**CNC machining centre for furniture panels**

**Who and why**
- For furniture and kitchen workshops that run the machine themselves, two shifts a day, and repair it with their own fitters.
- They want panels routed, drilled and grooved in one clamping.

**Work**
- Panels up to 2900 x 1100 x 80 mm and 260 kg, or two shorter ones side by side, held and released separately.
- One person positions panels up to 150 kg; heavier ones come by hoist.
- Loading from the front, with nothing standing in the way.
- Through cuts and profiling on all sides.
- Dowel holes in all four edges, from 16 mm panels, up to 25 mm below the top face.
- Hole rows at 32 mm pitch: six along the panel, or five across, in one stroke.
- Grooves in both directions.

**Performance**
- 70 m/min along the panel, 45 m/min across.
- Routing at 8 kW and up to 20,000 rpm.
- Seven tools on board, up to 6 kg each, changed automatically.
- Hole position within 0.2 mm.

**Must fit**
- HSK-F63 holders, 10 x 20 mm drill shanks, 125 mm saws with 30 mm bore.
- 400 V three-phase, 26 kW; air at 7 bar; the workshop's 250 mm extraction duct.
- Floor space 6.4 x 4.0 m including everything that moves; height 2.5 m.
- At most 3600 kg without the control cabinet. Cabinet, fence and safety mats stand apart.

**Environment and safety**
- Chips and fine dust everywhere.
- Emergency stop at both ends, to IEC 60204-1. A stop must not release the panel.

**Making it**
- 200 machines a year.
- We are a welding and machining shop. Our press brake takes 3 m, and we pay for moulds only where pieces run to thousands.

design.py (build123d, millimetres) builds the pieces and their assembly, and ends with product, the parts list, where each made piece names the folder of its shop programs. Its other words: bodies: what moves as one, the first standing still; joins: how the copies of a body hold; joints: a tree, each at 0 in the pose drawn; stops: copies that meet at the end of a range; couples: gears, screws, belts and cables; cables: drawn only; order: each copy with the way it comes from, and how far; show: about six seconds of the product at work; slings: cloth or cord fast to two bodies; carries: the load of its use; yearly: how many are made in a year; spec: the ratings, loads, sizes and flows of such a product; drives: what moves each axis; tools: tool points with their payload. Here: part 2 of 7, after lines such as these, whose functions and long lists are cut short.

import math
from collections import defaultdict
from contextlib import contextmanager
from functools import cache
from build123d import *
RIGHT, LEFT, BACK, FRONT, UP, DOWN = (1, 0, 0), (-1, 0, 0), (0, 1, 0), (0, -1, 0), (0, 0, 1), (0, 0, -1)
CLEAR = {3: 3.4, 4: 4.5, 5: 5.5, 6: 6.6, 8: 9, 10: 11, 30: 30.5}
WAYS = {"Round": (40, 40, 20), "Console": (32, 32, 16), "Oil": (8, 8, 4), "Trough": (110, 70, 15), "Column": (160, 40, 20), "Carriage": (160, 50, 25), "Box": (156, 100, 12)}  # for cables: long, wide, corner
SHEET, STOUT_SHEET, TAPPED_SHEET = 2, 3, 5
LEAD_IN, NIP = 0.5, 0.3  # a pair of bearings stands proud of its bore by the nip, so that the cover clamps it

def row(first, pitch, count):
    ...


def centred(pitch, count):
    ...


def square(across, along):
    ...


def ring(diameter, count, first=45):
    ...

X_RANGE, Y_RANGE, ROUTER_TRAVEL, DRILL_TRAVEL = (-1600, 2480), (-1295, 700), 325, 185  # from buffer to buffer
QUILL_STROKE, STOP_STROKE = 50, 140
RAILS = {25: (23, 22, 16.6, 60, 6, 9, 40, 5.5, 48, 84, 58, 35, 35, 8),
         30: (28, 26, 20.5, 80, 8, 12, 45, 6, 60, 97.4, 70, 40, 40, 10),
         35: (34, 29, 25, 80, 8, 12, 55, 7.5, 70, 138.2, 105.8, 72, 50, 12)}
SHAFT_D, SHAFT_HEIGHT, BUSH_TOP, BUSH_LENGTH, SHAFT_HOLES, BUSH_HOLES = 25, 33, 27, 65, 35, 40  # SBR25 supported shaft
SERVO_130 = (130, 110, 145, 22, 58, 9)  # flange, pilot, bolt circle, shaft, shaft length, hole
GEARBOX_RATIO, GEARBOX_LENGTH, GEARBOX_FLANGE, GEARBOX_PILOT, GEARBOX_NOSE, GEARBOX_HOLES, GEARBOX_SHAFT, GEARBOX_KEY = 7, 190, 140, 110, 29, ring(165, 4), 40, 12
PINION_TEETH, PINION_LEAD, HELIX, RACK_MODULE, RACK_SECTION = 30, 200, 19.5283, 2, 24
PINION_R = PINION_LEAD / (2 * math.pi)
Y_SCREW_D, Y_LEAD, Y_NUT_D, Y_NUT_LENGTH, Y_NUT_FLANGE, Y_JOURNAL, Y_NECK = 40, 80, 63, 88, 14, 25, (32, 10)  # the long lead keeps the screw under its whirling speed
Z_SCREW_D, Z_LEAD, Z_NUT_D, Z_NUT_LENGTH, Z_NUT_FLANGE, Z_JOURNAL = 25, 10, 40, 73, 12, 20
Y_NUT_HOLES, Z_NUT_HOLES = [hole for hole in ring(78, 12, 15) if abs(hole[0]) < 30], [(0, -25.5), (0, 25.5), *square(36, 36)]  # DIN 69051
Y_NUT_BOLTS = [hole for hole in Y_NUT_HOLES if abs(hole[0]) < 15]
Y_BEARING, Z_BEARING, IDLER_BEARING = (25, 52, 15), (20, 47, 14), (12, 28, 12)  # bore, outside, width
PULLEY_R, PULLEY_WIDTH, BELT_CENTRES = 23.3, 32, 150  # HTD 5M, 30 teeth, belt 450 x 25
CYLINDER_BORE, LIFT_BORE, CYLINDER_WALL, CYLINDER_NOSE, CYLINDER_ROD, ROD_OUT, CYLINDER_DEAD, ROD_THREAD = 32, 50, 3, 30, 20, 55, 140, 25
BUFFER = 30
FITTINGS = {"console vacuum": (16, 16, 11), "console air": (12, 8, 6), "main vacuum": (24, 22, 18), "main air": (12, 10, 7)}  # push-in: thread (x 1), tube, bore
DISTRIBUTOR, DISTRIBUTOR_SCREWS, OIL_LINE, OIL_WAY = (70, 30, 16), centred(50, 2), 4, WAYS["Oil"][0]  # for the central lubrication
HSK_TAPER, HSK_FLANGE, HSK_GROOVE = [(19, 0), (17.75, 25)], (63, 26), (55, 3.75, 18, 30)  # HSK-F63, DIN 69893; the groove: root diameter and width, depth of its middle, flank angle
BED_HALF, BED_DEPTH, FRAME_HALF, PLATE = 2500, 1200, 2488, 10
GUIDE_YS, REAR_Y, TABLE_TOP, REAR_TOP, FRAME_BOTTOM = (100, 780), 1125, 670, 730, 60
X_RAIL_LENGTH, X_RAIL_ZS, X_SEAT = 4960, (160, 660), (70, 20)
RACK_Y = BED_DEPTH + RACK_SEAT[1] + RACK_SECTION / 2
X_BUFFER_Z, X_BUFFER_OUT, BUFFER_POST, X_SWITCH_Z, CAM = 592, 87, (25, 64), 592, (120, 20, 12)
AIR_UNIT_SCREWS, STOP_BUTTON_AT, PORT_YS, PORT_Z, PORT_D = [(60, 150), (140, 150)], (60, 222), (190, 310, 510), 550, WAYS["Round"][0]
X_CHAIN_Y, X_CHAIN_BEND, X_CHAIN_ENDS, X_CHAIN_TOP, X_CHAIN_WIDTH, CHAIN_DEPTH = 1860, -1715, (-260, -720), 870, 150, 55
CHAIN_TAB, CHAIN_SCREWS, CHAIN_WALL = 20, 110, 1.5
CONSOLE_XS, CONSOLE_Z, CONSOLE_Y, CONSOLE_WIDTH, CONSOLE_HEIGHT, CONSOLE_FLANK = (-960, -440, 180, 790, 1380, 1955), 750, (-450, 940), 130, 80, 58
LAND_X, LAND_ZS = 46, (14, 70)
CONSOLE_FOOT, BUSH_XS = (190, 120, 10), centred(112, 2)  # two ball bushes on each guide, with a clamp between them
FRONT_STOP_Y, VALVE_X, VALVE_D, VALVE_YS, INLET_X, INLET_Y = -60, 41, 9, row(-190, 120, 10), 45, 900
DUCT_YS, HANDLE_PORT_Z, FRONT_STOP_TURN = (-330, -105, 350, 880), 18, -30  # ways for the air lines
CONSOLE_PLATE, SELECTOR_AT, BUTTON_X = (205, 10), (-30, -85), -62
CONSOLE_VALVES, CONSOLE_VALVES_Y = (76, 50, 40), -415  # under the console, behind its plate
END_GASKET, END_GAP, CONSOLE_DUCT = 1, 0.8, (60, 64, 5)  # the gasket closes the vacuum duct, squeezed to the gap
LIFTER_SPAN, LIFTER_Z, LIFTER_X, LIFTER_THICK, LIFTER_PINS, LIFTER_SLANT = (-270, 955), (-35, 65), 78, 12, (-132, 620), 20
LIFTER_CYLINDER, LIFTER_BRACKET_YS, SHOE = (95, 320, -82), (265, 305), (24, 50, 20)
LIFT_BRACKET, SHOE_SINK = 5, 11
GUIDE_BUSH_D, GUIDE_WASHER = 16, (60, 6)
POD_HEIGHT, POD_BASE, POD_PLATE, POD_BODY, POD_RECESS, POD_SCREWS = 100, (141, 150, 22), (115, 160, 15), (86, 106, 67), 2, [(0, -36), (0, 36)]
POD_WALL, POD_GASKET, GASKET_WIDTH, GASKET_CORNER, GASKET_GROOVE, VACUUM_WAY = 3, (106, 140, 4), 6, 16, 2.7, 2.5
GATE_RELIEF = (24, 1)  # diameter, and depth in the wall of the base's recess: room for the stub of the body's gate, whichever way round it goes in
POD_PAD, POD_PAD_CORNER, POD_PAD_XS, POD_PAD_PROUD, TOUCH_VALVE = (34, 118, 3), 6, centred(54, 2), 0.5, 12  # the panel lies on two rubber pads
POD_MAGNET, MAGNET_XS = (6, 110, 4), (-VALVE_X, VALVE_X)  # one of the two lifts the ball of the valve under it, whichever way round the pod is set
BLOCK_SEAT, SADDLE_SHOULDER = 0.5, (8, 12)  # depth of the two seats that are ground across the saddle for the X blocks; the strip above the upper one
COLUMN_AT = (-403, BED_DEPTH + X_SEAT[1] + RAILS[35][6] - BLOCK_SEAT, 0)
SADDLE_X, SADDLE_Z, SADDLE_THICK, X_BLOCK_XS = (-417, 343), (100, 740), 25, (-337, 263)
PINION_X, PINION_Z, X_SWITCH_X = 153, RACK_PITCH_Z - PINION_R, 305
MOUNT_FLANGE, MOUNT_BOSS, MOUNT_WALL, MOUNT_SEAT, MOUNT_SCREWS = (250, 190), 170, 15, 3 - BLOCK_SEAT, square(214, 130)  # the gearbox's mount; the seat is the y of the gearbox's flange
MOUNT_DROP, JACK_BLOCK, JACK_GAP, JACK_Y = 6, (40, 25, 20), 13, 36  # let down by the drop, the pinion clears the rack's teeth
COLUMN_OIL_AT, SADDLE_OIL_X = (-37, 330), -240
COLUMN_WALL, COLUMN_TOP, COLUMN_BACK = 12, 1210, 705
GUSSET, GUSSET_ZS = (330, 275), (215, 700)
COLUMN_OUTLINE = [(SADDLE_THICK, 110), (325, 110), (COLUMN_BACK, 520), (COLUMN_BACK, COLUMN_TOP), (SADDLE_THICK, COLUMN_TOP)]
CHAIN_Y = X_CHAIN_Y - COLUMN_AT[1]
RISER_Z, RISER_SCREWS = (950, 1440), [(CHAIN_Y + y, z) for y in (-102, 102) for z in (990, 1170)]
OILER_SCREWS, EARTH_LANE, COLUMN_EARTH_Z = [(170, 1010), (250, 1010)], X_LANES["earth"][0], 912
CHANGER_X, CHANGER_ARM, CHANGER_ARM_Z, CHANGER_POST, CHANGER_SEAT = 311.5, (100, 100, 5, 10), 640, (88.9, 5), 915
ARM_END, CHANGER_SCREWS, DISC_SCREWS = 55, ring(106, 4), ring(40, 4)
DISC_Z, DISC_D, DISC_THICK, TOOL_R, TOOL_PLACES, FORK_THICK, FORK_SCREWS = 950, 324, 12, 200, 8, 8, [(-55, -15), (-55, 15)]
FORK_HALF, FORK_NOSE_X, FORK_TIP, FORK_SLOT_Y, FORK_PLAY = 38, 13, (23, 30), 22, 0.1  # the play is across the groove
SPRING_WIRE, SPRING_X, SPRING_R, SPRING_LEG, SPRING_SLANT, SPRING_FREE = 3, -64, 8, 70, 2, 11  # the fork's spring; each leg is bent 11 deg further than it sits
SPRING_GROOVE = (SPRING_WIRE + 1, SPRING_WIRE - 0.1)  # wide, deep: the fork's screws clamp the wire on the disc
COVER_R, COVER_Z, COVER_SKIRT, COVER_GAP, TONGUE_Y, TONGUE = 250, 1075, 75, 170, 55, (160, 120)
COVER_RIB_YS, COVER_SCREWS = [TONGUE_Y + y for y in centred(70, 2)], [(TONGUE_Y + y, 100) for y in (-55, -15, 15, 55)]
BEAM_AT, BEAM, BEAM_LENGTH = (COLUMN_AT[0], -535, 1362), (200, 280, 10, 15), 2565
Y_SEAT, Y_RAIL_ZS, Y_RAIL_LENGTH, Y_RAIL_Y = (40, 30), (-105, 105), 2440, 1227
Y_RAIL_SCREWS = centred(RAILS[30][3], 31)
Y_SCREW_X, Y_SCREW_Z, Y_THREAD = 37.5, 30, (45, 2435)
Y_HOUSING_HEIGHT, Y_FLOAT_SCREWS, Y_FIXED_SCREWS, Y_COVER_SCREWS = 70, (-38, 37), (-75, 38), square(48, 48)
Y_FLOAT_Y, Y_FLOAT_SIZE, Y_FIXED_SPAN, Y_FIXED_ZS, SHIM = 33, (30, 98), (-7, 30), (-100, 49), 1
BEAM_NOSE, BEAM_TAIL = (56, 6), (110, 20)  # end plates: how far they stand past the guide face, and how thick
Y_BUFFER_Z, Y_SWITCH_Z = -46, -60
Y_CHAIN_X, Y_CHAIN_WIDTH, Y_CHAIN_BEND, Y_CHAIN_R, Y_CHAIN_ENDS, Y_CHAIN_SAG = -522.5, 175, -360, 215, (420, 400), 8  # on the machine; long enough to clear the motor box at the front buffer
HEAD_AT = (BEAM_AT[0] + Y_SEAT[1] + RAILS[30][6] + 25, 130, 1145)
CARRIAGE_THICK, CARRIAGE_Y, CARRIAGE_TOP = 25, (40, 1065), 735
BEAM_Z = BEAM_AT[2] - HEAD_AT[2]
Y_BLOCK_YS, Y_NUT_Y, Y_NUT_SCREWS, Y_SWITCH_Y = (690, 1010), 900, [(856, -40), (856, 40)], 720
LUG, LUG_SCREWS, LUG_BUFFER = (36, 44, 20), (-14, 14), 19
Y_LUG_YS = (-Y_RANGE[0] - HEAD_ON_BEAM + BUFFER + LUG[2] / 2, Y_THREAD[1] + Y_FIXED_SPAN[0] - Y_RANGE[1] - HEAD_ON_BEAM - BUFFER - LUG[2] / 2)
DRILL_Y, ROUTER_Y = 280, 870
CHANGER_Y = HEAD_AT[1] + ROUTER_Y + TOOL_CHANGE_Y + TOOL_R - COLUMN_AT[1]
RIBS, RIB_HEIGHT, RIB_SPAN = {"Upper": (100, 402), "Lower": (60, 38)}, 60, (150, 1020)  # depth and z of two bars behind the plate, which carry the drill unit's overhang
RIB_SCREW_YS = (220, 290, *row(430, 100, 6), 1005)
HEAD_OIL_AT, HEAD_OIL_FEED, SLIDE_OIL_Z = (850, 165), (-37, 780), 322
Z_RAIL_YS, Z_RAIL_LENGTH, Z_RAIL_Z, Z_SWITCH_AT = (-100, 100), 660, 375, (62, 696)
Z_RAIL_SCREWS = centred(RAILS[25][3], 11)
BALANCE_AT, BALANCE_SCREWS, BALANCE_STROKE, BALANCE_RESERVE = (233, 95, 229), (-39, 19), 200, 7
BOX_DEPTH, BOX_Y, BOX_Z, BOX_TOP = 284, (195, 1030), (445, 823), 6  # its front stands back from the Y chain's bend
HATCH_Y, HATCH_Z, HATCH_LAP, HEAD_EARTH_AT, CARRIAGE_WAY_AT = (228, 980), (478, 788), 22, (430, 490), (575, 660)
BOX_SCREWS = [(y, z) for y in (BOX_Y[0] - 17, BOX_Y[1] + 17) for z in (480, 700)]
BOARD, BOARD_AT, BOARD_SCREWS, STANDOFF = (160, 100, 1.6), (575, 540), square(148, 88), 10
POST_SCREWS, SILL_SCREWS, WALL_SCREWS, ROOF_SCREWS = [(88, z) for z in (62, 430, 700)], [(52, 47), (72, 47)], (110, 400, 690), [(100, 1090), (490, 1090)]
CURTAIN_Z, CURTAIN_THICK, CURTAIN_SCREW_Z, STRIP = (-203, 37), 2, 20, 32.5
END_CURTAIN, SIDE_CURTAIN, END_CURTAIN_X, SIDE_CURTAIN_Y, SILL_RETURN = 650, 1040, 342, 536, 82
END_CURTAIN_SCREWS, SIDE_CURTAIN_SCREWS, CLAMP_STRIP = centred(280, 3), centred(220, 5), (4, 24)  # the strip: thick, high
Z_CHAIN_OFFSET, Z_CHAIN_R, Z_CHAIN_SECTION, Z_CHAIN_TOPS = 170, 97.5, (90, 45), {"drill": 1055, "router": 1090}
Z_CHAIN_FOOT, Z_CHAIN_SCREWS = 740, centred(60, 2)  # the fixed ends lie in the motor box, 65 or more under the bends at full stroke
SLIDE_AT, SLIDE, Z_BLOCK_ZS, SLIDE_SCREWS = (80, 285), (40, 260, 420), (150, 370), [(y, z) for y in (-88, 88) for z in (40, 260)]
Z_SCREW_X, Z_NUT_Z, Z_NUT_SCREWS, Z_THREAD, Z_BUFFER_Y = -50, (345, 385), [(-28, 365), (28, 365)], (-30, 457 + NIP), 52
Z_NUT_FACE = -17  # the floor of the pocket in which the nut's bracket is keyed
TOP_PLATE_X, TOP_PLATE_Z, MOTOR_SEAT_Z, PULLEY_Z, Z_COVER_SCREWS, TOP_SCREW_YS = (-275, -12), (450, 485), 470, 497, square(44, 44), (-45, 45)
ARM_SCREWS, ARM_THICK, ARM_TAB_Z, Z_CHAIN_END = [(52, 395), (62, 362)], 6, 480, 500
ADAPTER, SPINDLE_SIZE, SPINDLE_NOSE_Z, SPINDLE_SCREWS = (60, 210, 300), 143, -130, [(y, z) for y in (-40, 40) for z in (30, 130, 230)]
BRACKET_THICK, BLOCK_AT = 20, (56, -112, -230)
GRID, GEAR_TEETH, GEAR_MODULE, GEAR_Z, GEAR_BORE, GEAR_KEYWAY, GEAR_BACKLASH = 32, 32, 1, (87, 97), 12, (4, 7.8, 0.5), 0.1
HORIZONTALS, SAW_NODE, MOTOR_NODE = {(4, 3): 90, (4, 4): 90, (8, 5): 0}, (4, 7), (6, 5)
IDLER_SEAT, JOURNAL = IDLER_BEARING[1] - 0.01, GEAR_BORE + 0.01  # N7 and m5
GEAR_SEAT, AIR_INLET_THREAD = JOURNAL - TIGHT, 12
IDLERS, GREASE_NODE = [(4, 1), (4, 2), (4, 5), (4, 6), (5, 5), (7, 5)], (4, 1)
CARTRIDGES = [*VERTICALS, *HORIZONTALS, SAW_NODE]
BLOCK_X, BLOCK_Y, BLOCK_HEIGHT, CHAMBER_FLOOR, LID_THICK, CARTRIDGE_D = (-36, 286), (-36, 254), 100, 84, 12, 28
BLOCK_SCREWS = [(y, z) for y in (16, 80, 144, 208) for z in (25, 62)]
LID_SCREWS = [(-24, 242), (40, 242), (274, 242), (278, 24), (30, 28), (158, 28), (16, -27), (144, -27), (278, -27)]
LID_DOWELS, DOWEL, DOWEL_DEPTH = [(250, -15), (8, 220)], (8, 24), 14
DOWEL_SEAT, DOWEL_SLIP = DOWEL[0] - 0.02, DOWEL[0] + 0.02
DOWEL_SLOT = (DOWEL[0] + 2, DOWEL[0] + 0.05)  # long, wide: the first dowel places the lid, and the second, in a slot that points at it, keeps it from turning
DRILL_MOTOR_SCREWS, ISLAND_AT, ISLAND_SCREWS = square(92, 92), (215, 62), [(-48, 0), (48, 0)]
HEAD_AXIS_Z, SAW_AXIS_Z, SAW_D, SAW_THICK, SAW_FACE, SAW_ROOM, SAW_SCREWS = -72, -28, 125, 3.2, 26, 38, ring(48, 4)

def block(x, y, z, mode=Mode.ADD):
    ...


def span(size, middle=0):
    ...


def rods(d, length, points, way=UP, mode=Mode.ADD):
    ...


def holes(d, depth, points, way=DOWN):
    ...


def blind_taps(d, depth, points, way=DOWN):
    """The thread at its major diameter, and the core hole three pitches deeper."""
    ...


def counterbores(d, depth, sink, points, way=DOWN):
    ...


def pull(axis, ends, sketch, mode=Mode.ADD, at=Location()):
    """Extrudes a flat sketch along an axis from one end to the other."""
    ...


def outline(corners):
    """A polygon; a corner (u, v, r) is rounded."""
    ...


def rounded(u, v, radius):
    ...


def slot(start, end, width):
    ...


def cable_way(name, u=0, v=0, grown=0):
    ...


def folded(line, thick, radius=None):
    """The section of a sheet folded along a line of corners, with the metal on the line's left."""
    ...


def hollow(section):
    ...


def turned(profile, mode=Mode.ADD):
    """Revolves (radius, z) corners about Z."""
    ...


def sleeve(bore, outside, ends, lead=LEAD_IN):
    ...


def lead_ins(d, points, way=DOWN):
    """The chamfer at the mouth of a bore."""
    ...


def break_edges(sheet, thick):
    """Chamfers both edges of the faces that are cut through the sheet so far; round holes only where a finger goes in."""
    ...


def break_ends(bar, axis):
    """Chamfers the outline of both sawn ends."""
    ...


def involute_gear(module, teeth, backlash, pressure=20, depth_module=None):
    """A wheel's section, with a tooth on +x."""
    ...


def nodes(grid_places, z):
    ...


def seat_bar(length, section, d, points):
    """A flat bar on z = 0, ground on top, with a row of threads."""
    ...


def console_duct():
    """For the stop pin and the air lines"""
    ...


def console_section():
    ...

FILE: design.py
@cache
def make_console():
    top, flank = CONSOLE_HEIGHT, CONSOLE_FLANK
    with BuildPart() as console:
        pull("Y", CONSOLE_Y, console_section())
        break_ends(console, Axis.Y)
        for y, way in zip(CONSOLE_Y, (BACK, FRONT)):
            blind_taps(6, 14, [(x, y, z) for x in centred(2 * LAND_X, 2) for z in LAND_ZS], way)
        blind_taps(8, 17, [(x, at + y, 0) for at in GUIDE_YS for x, y in square(2 * LAND_X, 2 * LAND_X)], UP)
        for side in (-1, 1):
            holes(10, flank - 28, [(side * flank, y, LAND_ZS[0]) for y in LIFTER_PINS], (-side, 0, 0))
            holes(8, flank - 28, [(side * flank, y, LAND_ZS[0]) for y in LIFTER_BRACKET_YS], (-side, 0, 0))
        holes(CYLINDER_NOSE, 10, [(0, FRONT_STOP_Y, 0)], UP)
        holes(WAYS["Console"][0], 10, [(0, y, 0) for y in DUCT_YS], UP)
        lead_ins(WAYS["Console"][0], [(0, y, 0) for y in DUCT_YS], UP)
        holes(CYLINDER_ROD + 1, 6, [(0, FRONT_STOP_Y, top)])
        lead_ins(CYLINDER_ROD + 1, [(0, FRONT_STOP_Y, top)])
        holes(VALVE_D, 20, [(VALVE_X, y, top) for y in VALVE_YS])
        holes(FITTINGS["console vacuum"][0], 31, [(INLET_X, INLET_Y, 0)], UP)
        blind_taps(6, 13, [(x, CONSOLE_VALVES_Y, 0) for x in centred(2 * LAND_X, 2)], UP)
    return console.part


@cache
def make_console_plate():
    (high, thick), top = CONSOLE_PLATE, CONSOLE_HEIGHT
    with BuildPart() as plate:
        pull("Y", (-thick, 0), rounded(span(CONSOLE_WIDTH), (top - high, top), 7))
        holes(CLEAR[6], thick, [(x, 0, z) for x in centred(2 * LAND_X, 2) for z in LAND_ZS], FRONT)
        holes(16, thick, [(SELECTOR_AT[0], 0, SELECTOR_AT[1])], FRONT)
        holes(12, thick, [(0, 0, HANDLE_PORT_Z)], FRONT)  # for the handle's two air tubes
    return plate.part


@cache
def make_console_cap():
    with BuildPart() as cap:
        pull("Y", (0, 4), rounded(span(2 * CONSOLE_FLANK), (0, CONSOLE_HEIGHT), 3))
        holes(CLEAR[6], 4, [(x, 0, z) for x in centred(2 * LAND_X, 2) for z in LAND_ZS], BACK)
    return cap.part


@cache
def make_console_gasket():
    with BuildPart() as gasket:
        pull("Y", (0, END_GASKET), rounded(span(2 * CONSOLE_FLANK), (0, CONSOLE_HEIGHT), 3))
        pull("Y", (0, END_GASKET), console_duct(), Mode.SUBTRACT)
        holes(CLEAR[6], END_GASKET, [(x, 0, z) for x in centred(2 * LAND_X, 2) for z in LAND_ZS], BACK)
    return gasket.part


FOOT_BUSH_SCREWS = [(at + x, y) for at in BUSH_XS for x, y in square(BUSH_HOLES, BUSH_HOLES)]
FOOT_CLAMP_SCREWS = [(0, y) for y in centred(BUSH_HOLES, 2)]


@cache
def make_console_foot():
    """Its ends meet the next console's foot, or a stop sleeve."""
    long, wide, thick = CONSOLE_FOOT
    with BuildPart() as foot:
        pull("Z", (-thick, 0), rounded(span(long), span(wide), 6))
        holes(CLEAR[8], thick, [(x, y, 0) for x, y in square(2 * LAND_X, 2 * LAND_X)])
        with Locations(*[(x, y, 0) for x, y in FOOT_BUSH_SCREWS + FOOT_CLAMP_SCREWS]):
            CounterSinkHole(CLEAR[6] / 2, 6.75, thick, 90)
    return foot.part


SLANT = Rot(LIFTER_SLANT, 0, 0)
LIFT_WAY = tuple((SLANT * Pos(UP)).position)
SHOE_SCREWS = [(y, SHOE[2] / 2) for y in centred(32, 2)]


@cache
def make_lifting_rail():
    """Two slanted slots, which run down into ears, guide it on the console's pins."""
    (front, rear), (low, top) = LIFTER_SPAN, LIFTER_Z
    slots = [((y, LAND_ZS[0]), (y - STOP_STROKE * LIFT_WAY[1], LAND_ZS[0] - STOP_STROKE * LIFT_WAY[2])) for y in LIFTER_PINS]
    notches = [corner for y in GUIDE_YS for corner in ((y - 72, low, 5), (y - 72, 4, 10), (y + 88, 4, 10), (y + 88, low, 5))]
    rod_end = Pos(0, *LIFTER_CYLINDER[1:]) * SLANT * Pos(0, 0, ROD_OUT)
    with BuildSketch() as shape:
        add(outline([(front, low, 8), *notches, (rear - 35, low, 8), (rear, top, 5), (front, top, 8)]))
        for ends in slots:
            add(slot(*ends, 56))
        fillet([v for v in shape.vertices() if abs(v.Y - low) < 0.01 and any(abs(v.X - y - 18) < 35 for y in LIFTER_PINS)], 8)
        for ends in slots:
            add(slot(*ends, GUIDE_BUSH_D + 0.4), mode=Mode.SUBTRACT)
    with BuildPart() as rail:
        pull("X", span(LIFTER_THICK), shape.sketch)
        holes(6, LIFTER_THICK, [(rod_end * Pos(LIFTER_THICK / 2, y, z)).position for y, z in SHOE_SCREWS], LEFT)
    return rail.part


@cache
def make_guide_bush():
    gap = LIFTER_X - LIFTER_THICK / 2 - CONSOLE_FLANK
    top, r = gap + LIFTER_THICK + 0.4, GUIDE_BUSH_D / 2
    with BuildPart() as bush:
        turned([(5.25, 0), (12, 0), (12, gap), (r, gap), (r, top - LEAD_IN), (r - LEAD_IN, top), (5.25, top)])
    return bush.part


@cache
def make_guide_washer():
    with BuildPart() as washer:
        turned([(5.25, 0), (GUIDE_WASHER[0] / 2, 0), (GUIDE_WASHER[0] / 2, GUIDE_WASHER[1] - 2), (GUIDE_WASHER[0] / 2 - 2, GUIDE_WASHER[1]), (5.25, GUIDE_WASHER[1])])
    return washer.part


@cache
def make_right_lift_bracket():
    """On the console's flank, with a slanted flange for the cylinder; the origin is the cylinder's shoulder."""
    x, y, z = LIFTER_CYLINDER
    flank = CONSOLE_FLANK - x
    with BuildPart() as bracket:
        pull("Y", span(90), folded([(flank, 140), (flank, 0), (25, 0)], LIFT_BRACKET), at=SLANT)
        block(span(200), span(300), (25 - z, 200), Mode.SUBTRACT)
        holes(CLEAR[CYLINDER_NOSE], LIFT_BRACKET, [(0, 0, 0)], LIFT_WAY)
        holes(CLEAR[8], LIFT_BRACKET, [(flank, at - y, LAND_ZS[0] - z) for at in LIFTER_BRACKET_YS], RIGHT)
    return bracket.part


@cache
def make_left_lift_bracket():
    with BuildPart() as bracket:
        add(make_right_lift_bracket())
        mirror(about=Plane.YZ, mode=Mode.REPLACE)
    return bracket.part


@cache
def make_lift_shoe():
    deep, long, high = SHOE
    face = LIFTER_X + LIFTER_THICK / 2 - LIFTER_CYLINDER[0]
    with BuildPart() as shoe:
        block((face, face + deep), span(long), (0, high))
        holes(CLEAR[10], high, [(0, 0, high)])
        counterbores(6, deep, SHOE_SINK, [(face + deep, y, z) for y, z in SHOE_SCREWS], LEFT)
    return shoe.part


def gasket_ring():
    wide, long, _ = POD_GASKET
    with BuildSketch() as shape:
        RectangleRounded(wide, long, GASKET_CORNER)
        RectangleRounded(wide - 2 * GASKET_WIDTH, long - 2 * GASKET_WIDTH, GASKET_CORNER - GASKET_WIDTH, mode=Mode.SUBTRACT)
    return shape.sketch


def pod_section(inset):
    return rounded(span(POD_BODY[0] - 2 * inset), span(POD_BODY[1] - 2 * inset), 14 - inset)


POD_DRAFT = POD_BODY[2] * math.tan(math.radians(1))


@cache
def make_pod_base():
    """Its two lips straddle the console."""
    wide, long, high = POD_BASE
    with BuildPart() as base:
        block(span(wide), span(long), (-10, high))
        block(span(CONSOLE_WIDTH + 0.6), span(long), (-10, 0), Mode.SUBTRACT)
        pull("Z", (0, GASKET_GROOVE), gasket_ring(), Mode.SUBTRACT)
        pull("Z", (0, VACUUM_WAY), rounded(span(90), span(124), 8), Mode.SUBTRACT)  # joins the console's valve to the bore
        for x in MAGNET_XS:
            pull("Z", (0, VACUUM_WAY + POD_MAGNET[2]), slot(*[(x, y) for y in span(POD_MAGNET[1])], POD_MAGNET[0] + 0.8), Mode.SUBTRACT)
        pull("Z", (high - POD_RECESS, high), pod_section(-0.2), Mode.SUBTRACT)
        holes(GATE_RELIEF[0], POD_RECESS, [(x, 0, high) for x in centred(POD_BODY[0] - GATE_RELIEF[0] + 2 * GATE_RELIEF[1], 2)])
        holes(12, high, [(0, 0, high)])
        holes(6, high, [(x, y, high) for x, y in POD_SCREWS])
    return base.part


@cache
def make_pod_body():
    with BuildPart() as body:
        for wall, mode in ((0, Mode.ADD), (POD_WALL, Mode.SUBTRACT)):
            loft([pod_section(wall).face(), Pos(0, 0, POD_BODY[2]) * pod_section(wall + POD_DRAFT).face()], mode=mode)
    return body.part


@cache
def make_pod_plate():
    """Its recess takes the gasket and the two pads, round which the vacuum spreads; z = 0 is the pads' top."""
    wide, long, high = POD_PLATE
    floor = -POD_PAD[2]
    with BuildPart() as plate:
        pull("Z", (-high, -POD_PAD_PROUD), rounded(span(wide), span(long), 20))
        pull("Z", (floor, 0), rounded(*map(span, POD_GASKET[:2]), GASKET_CORNER), Mode.SUBTRACT)
        pull("Z", (-high, POD_RECESS - high), pod_section(POD_DRAFT - 0.3), Mode.SUBTRACT)
        holes(TOUCH_VALVE, high, [(0, 0, floor)])
        counterbores(6, high, 7 + floor, [(x, y, floor) for x, y in POD_SCREWS])
    return plate.part


@cache
def make_pod_pad():
    with BuildPart() as pad:
        pull("Z", (0, POD_PAD[2]), rounded(*map(span, POD_PAD[:2]), POD_PAD_CORNER))
    return pad.part


@cache
def make_pod_gasket():
    with BuildPart() as gasket:
        pull("Z", (0, POD_GASKET[2]), gasket_ring())
    return gasket.part


# ==== Column, beam and tool changer

X_BLOCK_SCREWS = [(x + u, z + v) for x in X_BLOCK_XS for z in X_RAIL_ZS for u, v in square(*RAILS[35][11:13])]
BLOCK_SEAT_ZS = [(z - RAILS[35][8] / 2 - 2, z + RAILS[35][8] / 2 + above) for z, above in zip(X_RAIL_ZS, (2, 0))]
CHAIN_UNDER = X_CHAIN_TOP - CHAIN_DEPTH
COLUMN_WAY_AT = (CHAIN_Y, CHAIN_UNDER + 30)


@cache
def make_saddle():
    """The blocks' seats are ground and drilled after welding."""
    boss = MOUNT_BOSS / 2
    with BuildPart() as saddle:
        pull("Y", (0, SADDLE_THICK), rounded(SADDLE_X, SADDLE_Z, 15))
        pull("Y", (0, SADDLE_THICK), rounded(span(MOUNT_BOSS + 1, PINION_X), (PINION_Z - boss - MOUNT_DROP - 1, PINION_Z + boss + 3), 8), Mode.SUBTRACT)
        break_edges(saddle, SADDLE_THICK)
        for zs in BLOCK_SEAT_ZS:
            block(SADDLE_X, (0, BLOCK_SEAT), zs, Mode.SUBTRACT)
        back = lambda points: [(x, SADDLE_THICK, z) for x, z in points]
        holes(CLEAR[8], SADDLE_THICK, back(X_BLOCK_SCREWS), FRONT)
        holes(10, SADDLE_THICK, back((PINION_X + u, PINION_Z + v) for u, v in MOUNT_SCREWS), FRONT)
        holes(12, SADDLE_THICK, back([(X_SWITCH_X, X_SWITCH_Z)]), FRONT)
        holes(OIL_WAY, SADDLE_THICK, back([(SADDLE_OIL_X, COLUMN_OIL_AT[1])]), FRONT)
        blind_taps(5, 12, [(COLUMN_OIL_AT[0] + u, 0, COLUMN_OIL_AT[1]) for u in DISTRIBUTOR_SCREWS], BACK)
    return saddle.part


@cache
def make_saddle_shoulder():
    """Ground with the seats; it rests on the two upper blocks, and sets the column upright."""
    with BuildPart() as strip:
        block(SADDLE_X, span(SADDLE_SHOULDER[0]), (0, SADDLE_SHOULDER[1]))
    return strip.part


@cache
def make_gearbox_mount():
    """Holds the gearbox through the saddle's window, with its output bearing next to the rack; it slides up and down to set the mesh."""
    front, back = MOUNT_SEAT - MOUNT_WALL, SADDLE_THICK + MOUNT_WALL
    with BuildPart() as mount:
        pull("Y", (SADDLE_THICK, back), rounded(*map(span, MOUNT_FLANGE), 10))
        pull("Y", (front, SADDLE_THICK), rounded(span(MOUNT_BOSS), span(MOUNT_BOSS), 12))
        pull("Y", (MOUNT_SEAT, back), rounded(span(GEARBOX_FLANGE + 4), span(GEARBOX_FLANGE + 4), 12), Mode.SUBTRACT)
        holes(GEARBOX_PILOT + 0.1, MOUNT_WALL, [(0, MOUNT_SEAT, 0)], FRONT)
        lead_ins(GEARBOX_PILOT + 0.1, [(0, MOUNT_SEAT, 0)], FRONT)
        holes(CLEAR[10], MOUNT_WALL, [(x, MOUNT_SEAT, z) for x, z in GEARBOX_HOLES], FRONT)
        holes(14, MOUNT_WALL, [(x, back, z) for x, z in MOUNT_SCREWS], FRONT)  # 2 of play each way
    return mount.part


@cache
def make_jack_block():
    """Its screw raises the gearbox's mount, and bears the force that parts the teeth."""
    long, deep, high = JACK_BLOCK
    with BuildPart() as jack:
        block(span(long), (SADDLE_THICK, SADDLE_THICK + deep), (-high, 0))
        holes(8, high, [(0, JACK_Y, 0)])
    return jack.part


@cache
def make_saddle_gusset():
    """Carries the beam's overturning moment from the column out to the right-hand blocks."""
    long, deep = GUSSET
    with BuildPart() as gusset:
        pull("Z", (0, COLUMN_WALL), outline([(0, 0), (long, 0), (long, 25), (25, deep), (0, deep)]))
        break_edges(gusset, COLUMN_WALL)
    return gusset.part


GUARD_HALF = 100
GUARD_OIL_AT = (-GUARD_HALF, RACK_Y - COLUMN_AT[1], 0)


@cache
def make_pinion_guard():
    """Ends 4 short of the bed and of the rack's teeth; the origin is on the pinion's axis, in the saddle's front."""
    half, gap = GUARD_HALF, 4
    reach, top = COLUMN_AT[1] - BED_DEPTH, PINION_R - RACK_MODULE - gap
    with BuildPart() as guard:
        pull("Y", (gap - reach, 0), folded([(-half, top), (-half, -half), (half, -half), (half, top)], STOUT_SHEET))
        holes(OIL_WAY, STOUT_SHEET, [GUARD_OIL_AT], RIGHT)  # its grommet holds the oil line's end at the teeth
    return guard.part


def column_side(side):
    pull("X", (0, COLUMN_WALL), outline(COLUMN_OUTLINE))
    break_edges(side, COLUMN_WALL)
    pull("X", (0, COLUMN_WALL), cable_way("Column", *COLUMN_WAY_AT), Mode.SUBTRACT)


@cache
def make_left_column_side():
    with BuildPart() as side:
        column_side(side)
        holes(6, COLUMN_WALL, [(0, y, z) for y, z in (*RISER_SCREWS, *OILER_SCREWS, (CHAIN_Y + EARTH_LANE, COLUMN_EARTH_Z))], RIGHT)
    return side.part


@cache
def make_right_column_side():
    with BuildPart() as side:
        column_side(side)
        holes(8, COLUMN_WALL, [(0, CHANGER_Y + y, COVER_Z + z) for y, z in COVER_SCREWS], RIGHT)
    return side.part


COLUMN_INSIDE = BEAM[0] - 2 * COLUMN_WALL


@cache
def make_column_front():
    with BuildPart() as plate:
        block(span(COLUMN_INSIDE), (0, COLUMN_WALL), (SADDLE_Z[1] - 40 - COLUMN_TOP, 0))
    return plate.part


@cache
def make_column_back():
    with BuildPart() as plate:
        pull("X", span(COLUMN_INSIDE), folded([(SADDLE_THICK, 122), (320, 122), (COLUMN_BACK - 12, 525), (COLUMN_BACK - 12, COLUMN_TOP)], 8, 12))
    return plate.part


@cache
def make_column_cap():
    with BuildPart() as plate:
        block(span(BEAM[0]), (0, COLUMN_BACK - SADDLE_THICK), (0, COLUMN_WALL))
        break_edges(plate, COLUMN_WALL)
    return plate.part


SHELF_SCREW_X = X_CHAIN_ENDS[1] + CHAIN_TAB - COLUMN_AT[0] + BEAM[0]


@cache
def make_chain_shelf():
    with BuildPart() as shelf:
        pull("Z", (-PLATE, 0), outline([(0, -80), (0, 80), (-170, 80, 8), (-170, -80, 8)]))
        holes(6, PLATE, [(SHELF_SCREW_X, y, 0) for y in centred(CHAIN_SCREWS, 2)])
    return shelf.part


@cache
def make_cable_riser():
    with BuildPart() as riser:
        pull("Z", (0, RISER_Z[1] - RISER_Z[0]), folded([(0, -116), (0, -83), (-36, -83), (-36, 83), (0, 83), (0, 116)], SHEET))
        holes(CLEAR[6], SHEET, [(0, y - CHAIN_Y, z - RISER_Z[0]) for y, z in RISER_SCREWS], LEFT)
        break_edges(riser, SHEET)
    return riser.part


Y_FIXED_Y = Y_THREAD[1] + sum(Y_FIXED_SPAN) / 2 - 3


@cache
def make_beam():
    wide, high, wall, _ = BEAM
    with BuildPart() as beam:
        pull("Y", (0, BEAM_LENGTH), Pos(-wide / 2, 0) * hollow(BEAM))
        holes(8, wall, [(0, Y_FLOAT_Y, Y_SCREW_Z + z) for z in Y_FLOAT_SCREWS] + [(0, Y_FIXED_Y, Y_SCREW_Z + z) for z in Y_FIXED_SCREWS], LEFT)
        holes(25, wall, [(0, 490, -5)], LEFT)  # vent
        holes(6, wall, [(Y_CHAIN_X - BEAM_AT[0] + x, Y_CHAIN_ENDS[0] + CHAIN_TAB - BEAM_AT[1], high / 2) for x in centred(CHAIN_SCREWS, 2)])
    return beam.part


@cache
def make_y_rail_seat():
    with BuildPart() as seat:
        seat_bar(Y_RAIL_LENGTH, Y_SEAT, 8, [(x, 0) for x in Y_RAIL_SCREWS])
    return seat.part


@cache
def make_beam_nose():
    with BuildPart() as plate:
        pull("Y", (-BEAM_NOSE[1], 0), rounded((-BEAM[0] - 4, BEAM_NOSE[0]), span(BEAM[1]), 4))
        break_edges(plate, BEAM_NOSE[1])
    return plate.part


@cache
def make_y_motor_plate():
    thick = BEAM_TAIL[1]
    with BuildPart() as plate:
        pull("Y", (0, thick), rounded((-BEAM[0] - 4, BEAM_TAIL[0]), span(BEAM[1]), 8))
        holes(SERVO_130[1] + 0.1, thick, [(Y_SCREW_X, thick, Y_SCREW_Z)], FRONT)
        lead_ins(SERVO_130[1] + 0.1, [(Y_SCREW_X, thick, Y_SCREW_Z)], FRONT)
        holes(8, thick, [(Y_SCREW_X + x, thick, Y_SCREW_Z + z) for x, z in ring(SERVO_130[2], 4)], FRONT)
        break_edges(plate, thick)
    return plate.part


Y_HOUSING_X = (SHIM - Y_SCREW_X, Y_HOUSING_HEIGHT - Y_SCREW_X)
Y_FIXED_FACE = Y_FIXED_SPAN[1] - NIP


@cache
def make_y_floating_housing():
    thick, high = Y_FLOAT_SIZE
    with BuildPart() as housing:
        block(Y_HOUSING_X, span(thick), span(high))
        block((Y_HOUSING_X[1] - 39, Y_HOUSING_X[1]), span(thick), (Y_FLOAT_SCREWS[1] - 8, high / 2), Mode.SUBTRACT)  # lets the upper front rail block pass on its way to the buffer
        holes(Y_BEARING[1], thick, [(0, thick / 2, 0)], FRONT)
        lead_ins(Y_BEARING[1], [(0, thick / 2, 0)], FRONT)
        counterbores(8, Y_HOUSING_HEIGHT, 39, [(Y_HOUSING_X[1], 0, z) for z in Y_FLOAT_SCREWS], LEFT)
    return housing.part


@cache
def make_y_fixed_housing():
    """Takes the pair of angular contact bearings against a shoulder; its lower end stops the head's buffer."""
    front, rear = Y_FIXED_SPAN[0], Y_FIXED_FACE
    with BuildPart() as housing:
        block(Y_HOUSING_X, (front, rear), Y_FIXED_ZS)
        holes(44, rear - front, [(0, rear, 0)], FRONT)
        holes(Y_BEARING[1], rear, [(0, rear, 0)], FRONT)
        lead_ins(Y_BEARING[1], [(0, rear, 0)], FRONT)
        blind_taps(5, 10, [(x, rear, z) for x, z in Y_COVER_SCREWS], FRONT)
        counterbores(8, Y_HOUSING_HEIGHT, 39, [(Y_HOUSING_X[1], Y_FIXED_Y - Y_THREAD[1], z) for z in Y_FIXED_SCREWS], LEFT)
    return housing.part


def shim(y, z, screws):
    """Thicker or thinner ones line the screw up with the rails, whatever the beam's face strays."""
    block((-Y_SCREW_X, SHIM - Y_SCREW_X), y, z)
    holes(CLEAR[8], SHIM, [(-Y_SCREW_X, *at) for at in screws], RIGHT)

@cache
def make_y_floating_shim():
    with BuildPart() as part:
        shim(*map(span, Y_FLOAT_SIZE), [(0, z) for z in Y_FLOAT_SCREWS])
    return part.part


@cache
def make_y_fixed_shim():
    with BuildPart() as part:
        shim((Y_FIXED_SPAN[0], Y_FIXED_FACE), Y_FIXED_ZS, [(Y_FIXED_Y - Y_THREAD[1], z) for z in Y_FIXED_SCREWS])
    return part.part


def bearing_cover(size, bore, screws):
    pull("Z", (0, 6), rounded(span(size), span(size), 5))
    holes(bore, 6, [(0, 0, 6)])
    holes(CLEAR[5], 6, [(x, y, 6) for x, y in screws])


@cache
def make_y_bearing_cover():
    with BuildPart() as cover:
        bearing_cover(64, 44, Y_COVER_SCREWS)
    return cover.part


@cache
def make_y_spacer():
    with BuildPart() as spacer:
        sleeve(Y_JOURNAL + 0.1, 32, (0, 10))
    return spacer.part


@cache
def make_y_nut_bracket():
    face = HEAD_AT[0] - CARRIAGE_THICK - BEAM_AT[0] - Y_SCREW_X
    with BuildPart() as bracket:
        block((-34.5, face), (-Y_NUT_LENGTH, 0), span(100))
        holes(Y_NUT_D, Y_NUT_LENGTH, [(0, 0, 0)], FRONT)
        lead_ins(Y_NUT_D, [(0, 0, 0)], FRONT)
        blind_taps(8, 19, [(x, 0, z) for x, z in Y_NUT_BOLTS], FRONT)
        blind_taps(10, 20, [(face, y - Y_NUT_Y, z) for y, z in Y_NUT_SCREWS], LEFT)
    return bracket.part


@cache
def make_changer_arm():
    with BuildPart() as arm:
        pull("X", (-CHANGER_X, ARM_END), hollow(CHANGER_ARM))
        holes(PORT_D, CHANGER_ARM[1], [(0, 0, CHANGER_ARM[1] / 2)])  # way for the motor's cable
    return arm.part


POST_FOOT = CHANGER_ARM_Z + CHANGER_ARM[1] / 2


@cache
def make_changer_post():
    d, wall = CHANGER_POST
    with BuildPart() as post:
        rods(d, CHANGER_SEAT - COLUMN_WALL - POST_FOOT, [(0, 0, 0)])
        Hole(d / 2 - wall)
    return post.part


@cache
def make_changer_flange():
    with BuildPart() as flange:
        rods(130, COLUMN_WALL, [(0, 0, 0)], DOWN)
        holes(73, COLUMN_WALL, [(0, 0, 0)])
        holes(6, COLUMN_WALL, [(x, y, 0) for x, y in CHANGER_SCREWS])
    return flange.part


TOOL_PLACE = [Rot(0, 0, angle) * Pos(TOOL_R, 0, 0) for angle in row(-90, 360 / TOOL_PLACES, TOOL_PLACES)]


@cache
def make_tool_disc():
    with BuildPart() as disc:
        rods(DISC_D, DISC_THICK, [(0, 0, 0)])
        holes(20, DISC_THICK, [(0, 0, DISC_THICK)])  # on the drive's pilot
        holes(CLEAR[6], DISC_THICK, [(x, y, DISC_THICK) for x, y in DISC_SCREWS])
        holes(50, DISC_THICK, [(x, y, DISC_THICK) for x, y in ring(170, TOOL_PLACES, 22.5)])
        holes(6, DISC_THICK, [(place * Pos(x, y, DISC_THICK)).position for place in TOOL_PLACE for x, y in FORK_SCREWS])
        break_edges(disc, DISC_THICK)
    return disc.part


FORK_SEAT, FORK_BEVEL = HSK_GROOVE[0] / 2, (FORK_THICK - HSK_GROOVE[1] + FORK_PLAY) / 2
FORK_RIB = FORK_BEVEL / math.tan(math.radians(HSK_GROOVE[3]))
FORK_NOSE = (FORK_NOSE_X, math.sqrt(FORK_SEAT ** 2 - FORK_NOSE_X ** 2))
SPRING_BOW = 2 * (FORK_HALF + SPRING_WIRE / 2 - SPRING_R * math.cos(math.radians(SPRING_SLANT)) + SPRING_LEG * math.sin(math.radians(SPRING_SLANT)))


def rib_cutter(back, edge):
    """The corners of what is taken away beside the fork's rib, whose tip lies at the edge."""
    return [(back, 0), (edge + FORK_RIB, 0), (edge, FORK_BEVEL), (edge, FORK_THICK - FORK_BEVEL), (edge + FORK_RIB, FORK_THICK), (back, FORK_THICK)]


def spring_groove():
    block(span(SPRING_GROOVE[0], SPRING_X), span(2 * FORK_HALF), (0, SPRING_GROOVE[1]), Mode.SUBTRACT)


@cache
def make_tool_fork():
    """A heel and two springy fingers, whose 60 deg rib snaps into the groove of an HSK-F63 holder."""
    half = [(-70, 32, 5), (-55, FORK_HALF, 10), (FORK_TIP[0], FORK_HALF, 2), FORK_TIP, FORK_NOSE, (0, 0)]
    lead_in = Vector(FORK_TIP) - Vector(FORK_NOSE)
    with BuildPart() as fork:
        pull("Z", (0, FORK_THICK), outline([*[(x, -y, *r) for x, y, *r in half], *half[-2::-1]]))
        turned(rib_cutter(0, FORK_SEAT), Mode.SUBTRACT)
        spring_groove()
        for side in (-1, 1):
            pull("Z", (0, FORK_THICK), slot((-48, side * FORK_SLOT_Y), (-14, side * FORK_SLOT_Y), 6), Mode.SUBTRACT)
            along = Pos(FORK_NOSE[0], side * FORK_NOSE[1]) * Rot(0, 0, side * math.degrees(math.atan2(lead_in.Y, lead_in.X)))
            pull("X", (-4, lead_in.length + 4), outline([(side * u, z) for u, z in rib_cutter(-2, 0)][::side]), Mode.SUBTRACT, along)
        holes(CLEAR[6], FORK_THICK, [(x, y, FORK_THICK) for x, y in FORK_SCREWS])
    return fork.part


@cache
def make_fork_spring():
    """A hairpin whose legs press the fingers on the holder with 30 N each; the acetal alone would creep and let go. z = 0 is the wire's middle."""
    with BuildLine() as path:
        Line(*[(SPRING_X, y) for y in span(SPRING_BOW)])
        for side in (-1, 1):
            corner = JernArc((SPRING_X, side * SPRING_BOW / 2), (0, side), SPRING_R, -side * (90 + SPRING_SLANT))
            PolarLine(corner @ 1, SPRING_LEG, -side * SPRING_SLANT)
    wire = Wire(path.edges())
    with BuildPart() as spring:
        with BuildSketch(Plane(wire @ 0, z_dir=wire % 0)):
            Circle(SPRING_WIRE / 2)
        sweep(path=wire)
    return spring.part


@cache
def make_fork_clamp():
    with BuildPart() as clamp:
        pull("Z", (0, STOUT_SHEET), rounded(span(20, FORK_SCREWS[0][0]), span(50), 4))
        holes(CLEAR[6], STOUT_SHEET, [(x, y, 0) for x, y in FORK_SCREWS], UP)
    return clamp.part


@cache
def make_changer_lid():
    """Open at the front for the spindle, and hung from the column by a folded tongue."""
    with BuildPart() as lid:
        rods(2 * COVER_R, STOUT_SHEET, [(0, 0, 0)])
        pull("Y", span(TONGUE[0], TONGUE_Y), folded([(-CHANGER_X, TONGUE[1]), (-CHANGER_X, 0), (-180, 0)], STOUT_SHEET))
        fillet([edge for edge in lid.edges().filter_by(Axis.Z) if -COVER_R < edge.center().X < 0], STOUT_SHEET)  # the tongue's root
        pull("Z", (0, STOUT_SHEET), rounded(span(COVER_GAP), (-COVER_R - 50, -110), 15), Mode.SUBTRACT)
        holes(CLEAR[8], STOUT_SHEET, [(-CHANGER_X, y, z) for y, z in COVER_SCREWS], RIGHT)
        break_edges(lid, STOUT_SHEET)
    return lid.part


@cache
def make_changer_rib():
    """Stiffens the lid's tongue, low enough for the hood to pass over"""
    back, top = STOUT_SHEET - CHANGER_X, STOUT_SHEET
    with BuildPart() as rib:
        pull("Y", span(STOUT_SHEET), outline([(back + 4, top), (0, top), (0, top + 8), (-250, 60), (back, TONGUE[1] - 3), (back, top + 4)]))
        break_edges(rib, STOUT_SHEET)
    return rib.part


SKIRT_SWEEP = 310


@cache
def make_changer_skirt():
    with BuildPart() as skirt:
        with BuildSketch(Plane.XZ):
            with Locations((COVER_R - SHEET / 2, COVER_SKIRT / 2)):
                Rectangle(SHEET, COVER_SKIRT)
        revolve(axis=Axis.Z, revolution_arc=SKIRT_SWEEP)
        break_edges(skirt, SHEET)
    return skirt.part


# ==== Head: carriage, Z axes and drill block

Y_BLOCK_SCREWS = [(y + u, BEAM_Z + z + v) for y in Y_BLOCK_YS for z in Y_RAIL_ZS for u, v in square(*RAILS[30][11:13])]
Z_AXES = {"drill": (DRILL_Y, DRILL_TRAVEL), "router": (ROUTER_Y, ROUTER_TRAVEL)}
Z_CHAIN_YS = {"drill": DRILL_Y + Z_CHAIN_OFFSET, "router": ROUTER_Y - Z_CHAIN_OFFSET}
Z_LUG_Z = {name: SLIDE_AT[1] + Z_NUT_Z[0] - travel - BUFFER - LUG[2] / 2 for name, (_, travel) in Z_AXES.items()}


@cache
def make_carriage_plate():
    thick = CARRIAGE_THICK
    face = lambda points: [(0, y, z) for y, z in points]
    with BuildPart() as plate:
        block((-thick, 0), CARRIAGE_Y, (0, CARRIAGE_TOP))
        pull("X", (-thick, 0), cable_way("Carriage", *CARRIAGE_WAY_AT), Mode.SUBTRACT)
        counterbores(8, thick, 9, face(Y_BLOCK_SCREWS), LEFT)
        counterbores(10, thick, 11, face((y, BEAM_Z + Y_SCREW_Z + z) for y, z in Y_NUT_SCREWS), LEFT)
        counterbores(10, thick, 11, face((y, z) for y in RIB_SCREW_YS for _, z in RIBS.values()), LEFT)
        holes(6, thick, face((at + y, Z_RAIL_Z + z) for at, _ in Z_AXES.values() for y in Z_RAIL_YS for z in Z_RAIL_SCREWS), LEFT)
        holes(6, thick, face((y, BEAM_Z + Y_BUFFER_Z + z) for y in Y_LUG_YS for z in LUG_SCREWS), LEFT)
        holes(6, thick, face((at + Z_BUFFER_Y + y, Z_LUG_Z[name]) for name, (at, _) in Z_AXES.items() for y in LUG_SCREWS), LEFT)
        holes(6, thick, face([*POST_SCREWS, *SILL_SCREWS, *BOX_SCREWS, HEAD_EARTH_AT]), LEFT)
        blind_taps(6, 15, [(-thick, at + y, Z_CHAIN_FOOT - CHAIN_TAB) for at in Z_CHAIN_YS.values() for y in Z_CHAIN_SCREWS], RIGHT)
        blind_taps(5, 12, [(-thick, HEAD_OIL_AT[0] + y, HEAD_OIL_AT[1]) for y in DISTRIBUTOR_SCREWS], RIGHT)
        holes(5, thick, face((SIDE_CURTAIN_Y + y, CURTAIN_SCREW_Z) for y in SIDE_CURTAIN_SCREWS), LEFT)
        holes(8, thick, face((BALANCE_AT[1], BALANCE_AT[2] + z) for z in BALANCE_SCREWS), LEFT)
        holes(12, thick, face([(Y_SWITCH_Y, BEAM_Z + Y_SWITCH_Z)] + [(at + Z_SWITCH_AT[0], Z_SWITCH_AT[1]) for at, _ in Z_AXES.values()]), LEFT)
        blind_taps(3, 8, [(-thick, BOARD_AT[0] + y, BOARD_AT[1] + z) for y, z in BOARD_SCREWS], RIGHT)
        blind_taps(10, 25, [(-thick / 2, at + y, CARRIAGE_TOP) for at, _ in Z_AXES.values() for y in TOP_SCREW_YS])
        blind_taps(6, 15, [(-thick / 2, CARRIAGE_Y[1], z) for z in WALL_SCREWS], FRONT)
    return plate.part


def carriage_rib(deep):
    """x = 0 is the milled face that lies on the plate."""
    block((-deep, 0), RIB_SPAN, span(RIB_HEIGHT))
    blind_taps(10, 23, [(0, y, 0) for y in RIB_SCREW_YS], LEFT)


@cache
def make_upper_carriage_rib():
    with BuildPart() as rib:
        carriage_rib(RIBS["Upper"][0])
        holes(OIL_WAY, RIB_HEIGHT, [(HEAD_OIL_FEED[0] + CARRIAGE_THICK, HEAD_OIL_FEED[1], RIB_HEIGHT / 2)])
    return rib.part


@cache
def make_lower_carriage_rib():
    with BuildPart() as rib:
        carriage_rib(RIBS["Lower"][0])
    return rib.part


@cache
def make_buffer_lug():
    high, wide, thick = LUG
    with BuildPart() as lug:
        block((0, high), span(wide), span(thick))
        holes(8, thick, [(LUG_BUFFER, 0, thick / 2)])
        counterbores(6, high, 13, [(high, y, 0) for y in LUG_SCREWS], LEFT)
    return lug.part


Z_BLOCK_SCREWS = [(y + u, z + v) for y in Z_RAIL_YS for z in Z_BLOCK_ZS for u, v in square(*RAILS[25][11:13])]


@cache
def make_z_slide():
    thick, wide, high = SLIDE
    with BuildPart() as slide:
        block((-thick, 0), span(wide), (0, high))
        block((-thick, -thick / 2), span(76), (0, high), Mode.SUBTRACT)  # channel for the ball screw
        counterbores(6, thick, 17, [(0, y, z) for y, z in Z_BLOCK_SCREWS], LEFT)
        pull("X", (-thick, Z_NUT_FACE), rounded(span(96), (Z_NUT_Z[0] - 0.05, Z_NUT_Z[1] + 0.05), 7), Mode.SUBTRACT)
        counterbores(8, -Z_NUT_FACE, 8, [(0, y, z) for y, z in Z_NUT_SCREWS], LEFT)
        holes(10, thick, [(0, y, z) for y, z in SLIDE_SCREWS], LEFT)
        holes(6, thick, [(0, side * y, z) for side in (-1, 1) for y, z in ARM_SCREWS], LEFT)
        holes(5, thick, [(0, y, SLIDE_OIL_Z) for y in DISTRIBUTOR_SCREWS], LEFT)
    return slide.part


@cache
def make_z_nut_bracket():
    """Its wing meets the lower buffer."""
    high, face = Z_NUT_Z[1] - Z_NUT_Z[0], Z_NUT_FACE - Z_SCREW_X
    half = [(-27, 70), (7, 70), (7, 36, 6), (face, 36)]
    with BuildPart() as bracket:
        pull("Z", (-high, 0), outline([*[(x, -y, *r) for x, y, *r in half], *half[::-1]]))
        holes(Z_NUT_D, high, [(0, 0, 0)])
        lead_ins(Z_NUT_D, [(0, 0, 0)])
        blind_taps(6, 15, [(x, y, 0) for x, y in Z_NUT_HOLES])
        blind_taps(8, 19, [(face, y, z - Z_NUT_Z[1]) for y, z in Z_NUT_SCREWS], LEFT)
    return bracket.part


TOP_SCREW_X = -SLIDE_AT[0] - CARRIAGE_THICK / 2 - Z_SCREW_X
Z_BUFFER_X = 20


@cache
def make_z_top_plate():
    """Carries the screw's bearing pair, and the motor in slots that tension the belt; the origin is on the screw, in the top face."""
    thick, ends = TOP_PLATE_Z[1] - TOP_PLATE_Z[0], [x - Z_SCREW_X for x in TOP_PLATE_X]
    with BuildPart() as plate:
        pull("Z", (-thick, 0), rounded(ends, span(144), 8))
        block((ends[0], -62), span(144), (-thick, MOTOR_SEAT_Z - TOP_PLATE_Z[1]), Mode.SUBTRACT)
        holes(40, thick, [(0, 0, 0)])
        holes(Z_BEARING[1], 2 * Z_BEARING[2] - NIP, [(0, 0, 0)])
        lead_ins(Z_BEARING[1], [(0, 0, 0)])
        for x, y, width in [(0, 0, SERVO_130[1] + 0.2), *[(x, y, CLEAR[8]) for x, y in ring(SERVO_130[2], 4)]]:
            pull("Z", (-thick, 0), slot((x - BELT_CENTRES - 2, y), (x - BELT_CENTRES + 2, y), width), Mode.SUBTRACT)
        blind_taps(5, 12, [(x, y, 0) for x, y in Z_COVER_SCREWS])
        counterbores(10, thick, 11, [(TOP_SCREW_X, y, 0) for y in TOP_SCREW_YS])
        holes(8, thick, [(Z_BUFFER_X, -Z_BUFFER_Y, 0)])
    return plate.part


@cache
def make_z_bearing_cover():
    with BuildPart() as cover:
        bearing_cover(58, 40, Z_COVER_SCREWS)
    return cover.part


@cache
def make_z_spacer():
    with BuildPart() as spacer:
        sleeve(Z_JOURNAL + 0.1, 27, (0, PULLEY_Z - TOP_PLATE_Z[1] - NIP))
    return spacer.part


ARM_CHAIN_SCREWS = [(Z_CHAIN_OFFSET + y, ARM_TAB_Z) for y in Z_CHAIN_SCREWS]


@cache
def make_chain_arm():
    """Takes a Z chain's moving end; turned over, it serves the other slide."""
    inner, outer = span(Z_CHAIN_SECTION[0], Z_CHAIN_OFFSET)
    with BuildPart() as arm:
        pull("X", span(ARM_THICK), outline([(38, 348, 5), (74, 348, 5), (outer, 440, 10), (outer, 520, 5), (inner, 520, 5), (inner, 460, 10), (38, 412, 5)]))
        holes(CLEAR[6], ARM_THICK, [(ARM_THICK / 2, y, z) for y, z in ARM_SCREWS], LEFT)
        holes(6, ARM_THICK, [(ARM_THICK / 2, y, z) for y, z in ARM_CHAIN_SCREWS], LEFT)
    return arm.part


@cache
def make_spindle_adapter():
    deep, wide, high = ADAPTER
    with BuildPart() as adapter:
        block((0, BRACKET_THICK), span(wide), (0, high))
        block((0, deep), span(120), (0, high))
        holes(CLEAR[10], BRACKET_THICK, [(0, y, z) for y, z in SLIDE_SCREWS], RIGHT)
        counterbores(8, deep, 35, [(0, y, z) for y, z in SPINDLE_SCREWS], RIGHT)
    return adapter.part


@cache
def make_drill_bracket():
    with BuildPart() as bracket:
        pull("X", (0, BRACKET_THICK), rounded(span(230), (BLOCK_AT[2] + 8, ADAPTER[2]), 10))
        pull("X", (0, BRACKET_THICK), slot((0, -50), (0, 210), 90), Mode.SUBTRACT)
        holes(CLEAR[10], BRACKET_THICK, [(0, y, z) for y, z in SLIDE_SCREWS], RIGHT)
        counterbores(8, BRACKET_THICK, 9, [(0, BLOCK_AT[1] + y, BLOCK_AT[2] + z) for y, z in BLOCK_SCREWS], RIGHT)
    return bracket.part


@cache
def make_balance_bracket():
    """Holds the counterbalance cylinder, nose down; the origin is that cylinder's shoulder."""
    wall = -BALANCE_AT[0]
    with BuildPart() as bracket:
        pull("Y", span(44), outline([(wall, -52), (wall + 15, -52), (wall + 15, -20, 7), (24, -20), (24, 0), (wall + 15, 0, 7), (wall + 15, 32), (wall, 32)]))
        holes(CYLINDER_NOSE, 20, [(0, 0, 0)])
        holes(CLEAR[8], 15, [(wall, 0, z) for z in BALANCE_SCREWS], RIGHT)
    return bracket.part


GEAR_NODES = [*CARTRIDGES, *IDLERS, MOTOR_NODE]
MESHES = [(a, b) for a in GEAR_NODES for b in GEAR_NODES if (b[0] - a[0], b[1] - a[1]) in ((1, 0), (0, 1))]
BALANCE_ON_LID = (BALANCE_AT[0] - SLIDE_AT[0] - BLOCK_AT[0], BALANCE_AT[1] - DRILL_Y - BLOCK_AT[1])


@cache
def make_drill_housing():
    top, floor = BLOCK_HEIGHT, CHAMBER_FLOOR
    with BuildSketch() as chamber:
        for start, end in (((0, 0), (6, 0)), ((0, 0), (0, 5)), ((4, 0), SAW_NODE), ((4, 5), (8, 5))):
            add(slot(*[(i * GRID, j * GRID) for i, j in (start, end)], GRID + 6))
    with BuildPart() as housing:
        block(BLOCK_X, BLOCK_Y, (0, top))
        pull("Z", (floor, top), chamber.sketch, Mode.SUBTRACT)
        for x, y in (((34, 96), (42, 158)), ((160, 258), (44, 130))):
            pull("Z", (40, top), rounded(x, y, 14), Mode.SUBTRACT)  # lightening pockets
        holes(140, SAW_ROOM, nodes([SAW_NODE], 0), UP)  # room for the saw to swivel
        holes(CARTRIDGE_D, floor, nodes(CARTRIDGES, floor))
        holes(IDLER_SEAT, IDLER_BEARING[2], nodes(IDLERS, floor))
        holes(22, IDLER_BEARING[2] + 5, nodes(IDLERS, floor))
        lead_ins(IDLER_SEAT, nodes(IDLERS, floor))
        lead_ins(CARTRIDGE_D, nodes(CARTRIDGES[:-1], 0) + nodes([SAW_NODE], SAW_ROOM), UP)
        blind_taps(6, 13, [(x, y, top) for x, y in LID_SCREWS])
        holes(DOWEL_SEAT, DOWEL_DEPTH, [(x, y, top) for x, y in LID_DOWELS])
        holes(DOWEL[0] - 0.3, DOWEL_DEPTH + 2, [(x, y, top) for x, y in LID_DOWELS])  # the drill goes deeper than the reamer
        lead_ins(DOWEL_SEAT, [(x, y, top) for x, y in LID_DOWELS])
        blind_taps(8, 16, [(BLOCK_X[0], y, z) for y, z in BLOCK_SCREWS], RIGHT)
    return housing.part


@cache
def make_drill_lid():
    """Closes the gear chamber, holds an air inlet over each cartridge's hollow shaft, and has an ear for the counterbalance."""
    (left, right), (front, rear), (x, y), top = BLOCK_X, BLOCK_Y, BALANCE_ON_LID, LID_THICK
    motor = nodes([MOTOR_NODE], top)[0]
    with BuildPart() as lid:
        pull("Z", (0, top), outline([(left, front), (x - 18, front, 10), (x - 18, y - 18, 10), (x + 18, y - 18, 10), (x + 18, front, 10), (right, front), (right, rear), (left, rear)]))
        holes(40, top, [motor])
        lead_ins(40, [motor])
        holes(CLEAR[10], top, [(x, y, top)])
        holes(AIR_INLET_THREAD, top, nodes(CARTRIDGES, top))
        holes(6, top, nodes([GREASE_NODE], top))
        holes(CLEAR[6], top, [(u, v, top) for u, v in LID_SCREWS])
        holes(DOWEL_SLIP, top, [(*LID_DOWELS[0], top)])
        with BuildSketch(), Locations(LID_DOWELS[1]):
            SlotOverall(*DOWEL_SLOT, rotation=Vector(RIGHT).get_signed_angle(Vector(LID_DOWELS[1]) - Vector(LID_DOWELS[0]), Vector(UP)))
        extrude(amount=top, mode=Mode.SUBTRACT)
        holes(6, top, [(motor[0] + u, motor[1] + v, top) for u, v in DRILL_MOTOR_SCREWS] + [(ISLAND_AT[0] + u, ISLAND_AT[1] + v, top) for u, v in ISLAND_SCREWS])
    return lid.part


@cache
def make_drill_gear():
    wide = GEAR_Z[1] - GEAR_Z[0]
    with BuildPart() as gear:
        pull("Z", (0, wide), involute_gear(GEAR_MODULE, GEAR_TEETH, GEAR_BACKLASH))
        holes(GEAR_SEAT, wide, [(0, 0, wide)])
        pull("Z", (0, wide), rounded((0, GEAR_KEYWAY[1]), span(GEAR_KEYWAY[0]), GEAR_KEYWAY[2]), Mode.SUBTRACT)  # keyway DIN 6885
    return gear.part


def idler_profile(stock=0):
    """It goes up through its bearing, against the head; z = 0 is the bearing's underside."""
    r, top = JOURNAL / 2, GEAR_Z[1] - CHAMBER_FLOOR + IDLER_BEARING[2]
    return [(0, -3), (7.5, -3), (7.5, 0), (r + stock, 0), (r + stock, top - LEAD_IN - stock), (r - LEAD_IN, top), (0, top)]


@cache
def make_idler_shaft():
    with BuildPart() as shaft:
        turned(idler_profile())
    return shaft.part


# ==== Motor box and hood, in the head's frame

BOX_X = (-CARRIAGE_THICK - BOX_DEPTH, -CARRIAGE_THICK)
BOX_WAY_AT = (Y_CHAIN_X - HEAD_AT[0], Y_CHAIN_ENDS[1] + CHAIN_TAB + 100 - HEAD_AT[1])
Z_CHAIN_X = SLIDE_AT[0] + ARM_THICK + Z_CHAIN_SECTION[1] / 2 - Z_CHAIN_R
